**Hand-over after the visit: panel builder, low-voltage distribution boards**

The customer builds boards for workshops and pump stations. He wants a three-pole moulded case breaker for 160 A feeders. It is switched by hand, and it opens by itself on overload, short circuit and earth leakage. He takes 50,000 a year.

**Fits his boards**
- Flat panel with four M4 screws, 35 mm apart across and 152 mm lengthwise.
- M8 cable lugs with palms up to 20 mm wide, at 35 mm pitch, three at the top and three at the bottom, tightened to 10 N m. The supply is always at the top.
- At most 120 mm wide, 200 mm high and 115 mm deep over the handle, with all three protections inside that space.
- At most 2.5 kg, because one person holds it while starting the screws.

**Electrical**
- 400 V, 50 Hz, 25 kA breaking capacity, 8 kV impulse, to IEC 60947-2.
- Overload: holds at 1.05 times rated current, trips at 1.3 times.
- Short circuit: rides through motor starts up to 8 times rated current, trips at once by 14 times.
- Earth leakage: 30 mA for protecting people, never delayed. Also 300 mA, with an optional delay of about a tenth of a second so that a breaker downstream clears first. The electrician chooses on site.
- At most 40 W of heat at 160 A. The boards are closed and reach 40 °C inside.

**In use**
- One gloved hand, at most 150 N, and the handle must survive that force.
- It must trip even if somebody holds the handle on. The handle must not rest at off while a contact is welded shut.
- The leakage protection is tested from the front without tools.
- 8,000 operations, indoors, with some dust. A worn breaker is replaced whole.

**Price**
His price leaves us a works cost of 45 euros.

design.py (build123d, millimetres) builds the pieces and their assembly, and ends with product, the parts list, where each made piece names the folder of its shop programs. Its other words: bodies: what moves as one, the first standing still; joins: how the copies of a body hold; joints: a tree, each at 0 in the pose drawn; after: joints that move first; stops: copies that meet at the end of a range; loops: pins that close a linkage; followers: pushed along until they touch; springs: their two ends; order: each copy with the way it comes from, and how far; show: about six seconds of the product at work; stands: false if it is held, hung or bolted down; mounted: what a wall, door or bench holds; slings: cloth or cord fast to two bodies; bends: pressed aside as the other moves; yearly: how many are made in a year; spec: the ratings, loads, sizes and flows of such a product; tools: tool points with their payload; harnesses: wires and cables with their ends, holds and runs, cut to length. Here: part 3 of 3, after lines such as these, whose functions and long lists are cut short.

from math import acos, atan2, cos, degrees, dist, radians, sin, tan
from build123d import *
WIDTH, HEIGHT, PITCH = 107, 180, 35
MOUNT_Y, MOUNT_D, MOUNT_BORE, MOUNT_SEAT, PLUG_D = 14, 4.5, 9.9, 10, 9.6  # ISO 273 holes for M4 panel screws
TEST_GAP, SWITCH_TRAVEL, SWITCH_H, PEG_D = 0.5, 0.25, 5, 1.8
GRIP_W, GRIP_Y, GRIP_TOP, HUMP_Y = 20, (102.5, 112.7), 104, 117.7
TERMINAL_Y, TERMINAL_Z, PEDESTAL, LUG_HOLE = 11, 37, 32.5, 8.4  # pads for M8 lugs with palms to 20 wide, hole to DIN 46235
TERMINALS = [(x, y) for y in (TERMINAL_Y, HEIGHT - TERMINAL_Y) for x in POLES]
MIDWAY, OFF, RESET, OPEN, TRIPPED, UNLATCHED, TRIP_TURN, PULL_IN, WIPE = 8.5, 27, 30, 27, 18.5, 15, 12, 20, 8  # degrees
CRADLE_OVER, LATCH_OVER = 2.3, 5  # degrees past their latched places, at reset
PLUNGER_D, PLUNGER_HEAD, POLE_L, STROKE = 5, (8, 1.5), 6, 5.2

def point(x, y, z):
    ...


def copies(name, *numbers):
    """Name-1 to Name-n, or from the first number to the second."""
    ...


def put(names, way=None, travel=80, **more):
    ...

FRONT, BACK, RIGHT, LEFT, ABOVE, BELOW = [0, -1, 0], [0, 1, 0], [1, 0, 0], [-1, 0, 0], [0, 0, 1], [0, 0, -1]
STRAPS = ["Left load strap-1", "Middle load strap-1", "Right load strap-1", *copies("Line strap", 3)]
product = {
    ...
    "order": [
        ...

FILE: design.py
        put(["Button spring-1", *copies("Test spring", 2)], FRONT), put(["Trip button-1", "Test button-1"], FRONT), put("@front", FRONT),
        put(copies("Plain washer", 3), BELOW), put(copies("Plain washer", 4, 6), ABOVE),
        put(copies("Terminal washer", 6), FRONT), put(copies("Terminal bolt", 6), FRONT), put(copies("Plug", 4), FRONT),
    ],
    "show": [
        {"move": {"handle": OFF}, "seconds": 1}, {"move": {"crossbar": OPEN, "cradle": 0}, "seconds": 0.3},
        {"move": {"handle": 0}, "seconds": 1}, {"move": {"crossbar": 0, "cradle": 0}, "seconds": 0.3},
        {"move": {"test button": TEST_GAP + SWITCH_TRAVEL}, "seconds": 0.4}, {"move": {"plunger": STROKE}, "seconds": 0.3},
        {"move": {"latch": UNLATCHED / 2}, "seconds": 0.1}, {"move": {"latch": UNLATCHED, "cradle": -TRIPPED, "crossbar": OPEN}, "seconds": 0.3},
        {"move": {"handle": MIDWAY, "test button": 0}, "seconds": 0.4},
        {"move": {"handle": 17, "cradle": -8.7, "crossbar": OPEN, "latch": 11}, "seconds": 0.35},
        {"move": {"handle": OFF, "cradle": 0, "crossbar": OPEN, "latch": UNLATCHED / 2}, "seconds": 0.35},
        {"move": {"handle": RESET, "cradle": CRADLE_OVER, "crossbar": OPEN, "latch": -LATCH_OVER}, "seconds": 0.2}, {"move": {"plunger": 0}, "seconds": 0.2},
        {"move": {"handle": OFF, "cradle": 0, "crossbar": OPEN, "latch": 0}, "seconds": 0.3},
    ],
    "spec": {
        "size": [WIDTH, GRIP_TOP, HEIGHT], "volts": 400, "amps": 160, "hz": 50, "ka": 25, "bil_kv": 8, "watts_lost": 36, "grams": 2000,
        "mates": [*[[strap, "lug M8", point(*p, TERMINAL_Z), FRONT] for strap, p in zip(STRAPS, TERMINALS)],
                  ["Base-1", f"holes {PITCH} x {HEIGHT - 2 * MOUNT_Y}"]],
        "swap": {"pull": FRONT, "grip": "Cover-1", "release": "six terminal bolts, then four M4 panel screws under the plugs", "live": False, "tools": True},
        "work": [{"drive": "trip button", "by": "finger", "out": "trip bar", "travel": 8, "newtons": 70}],
        "hot": dict.fromkeys(copies("Heater", 3), 105),
        "loads": [{"joint": "handle", "newtons": 150}],
    },
}
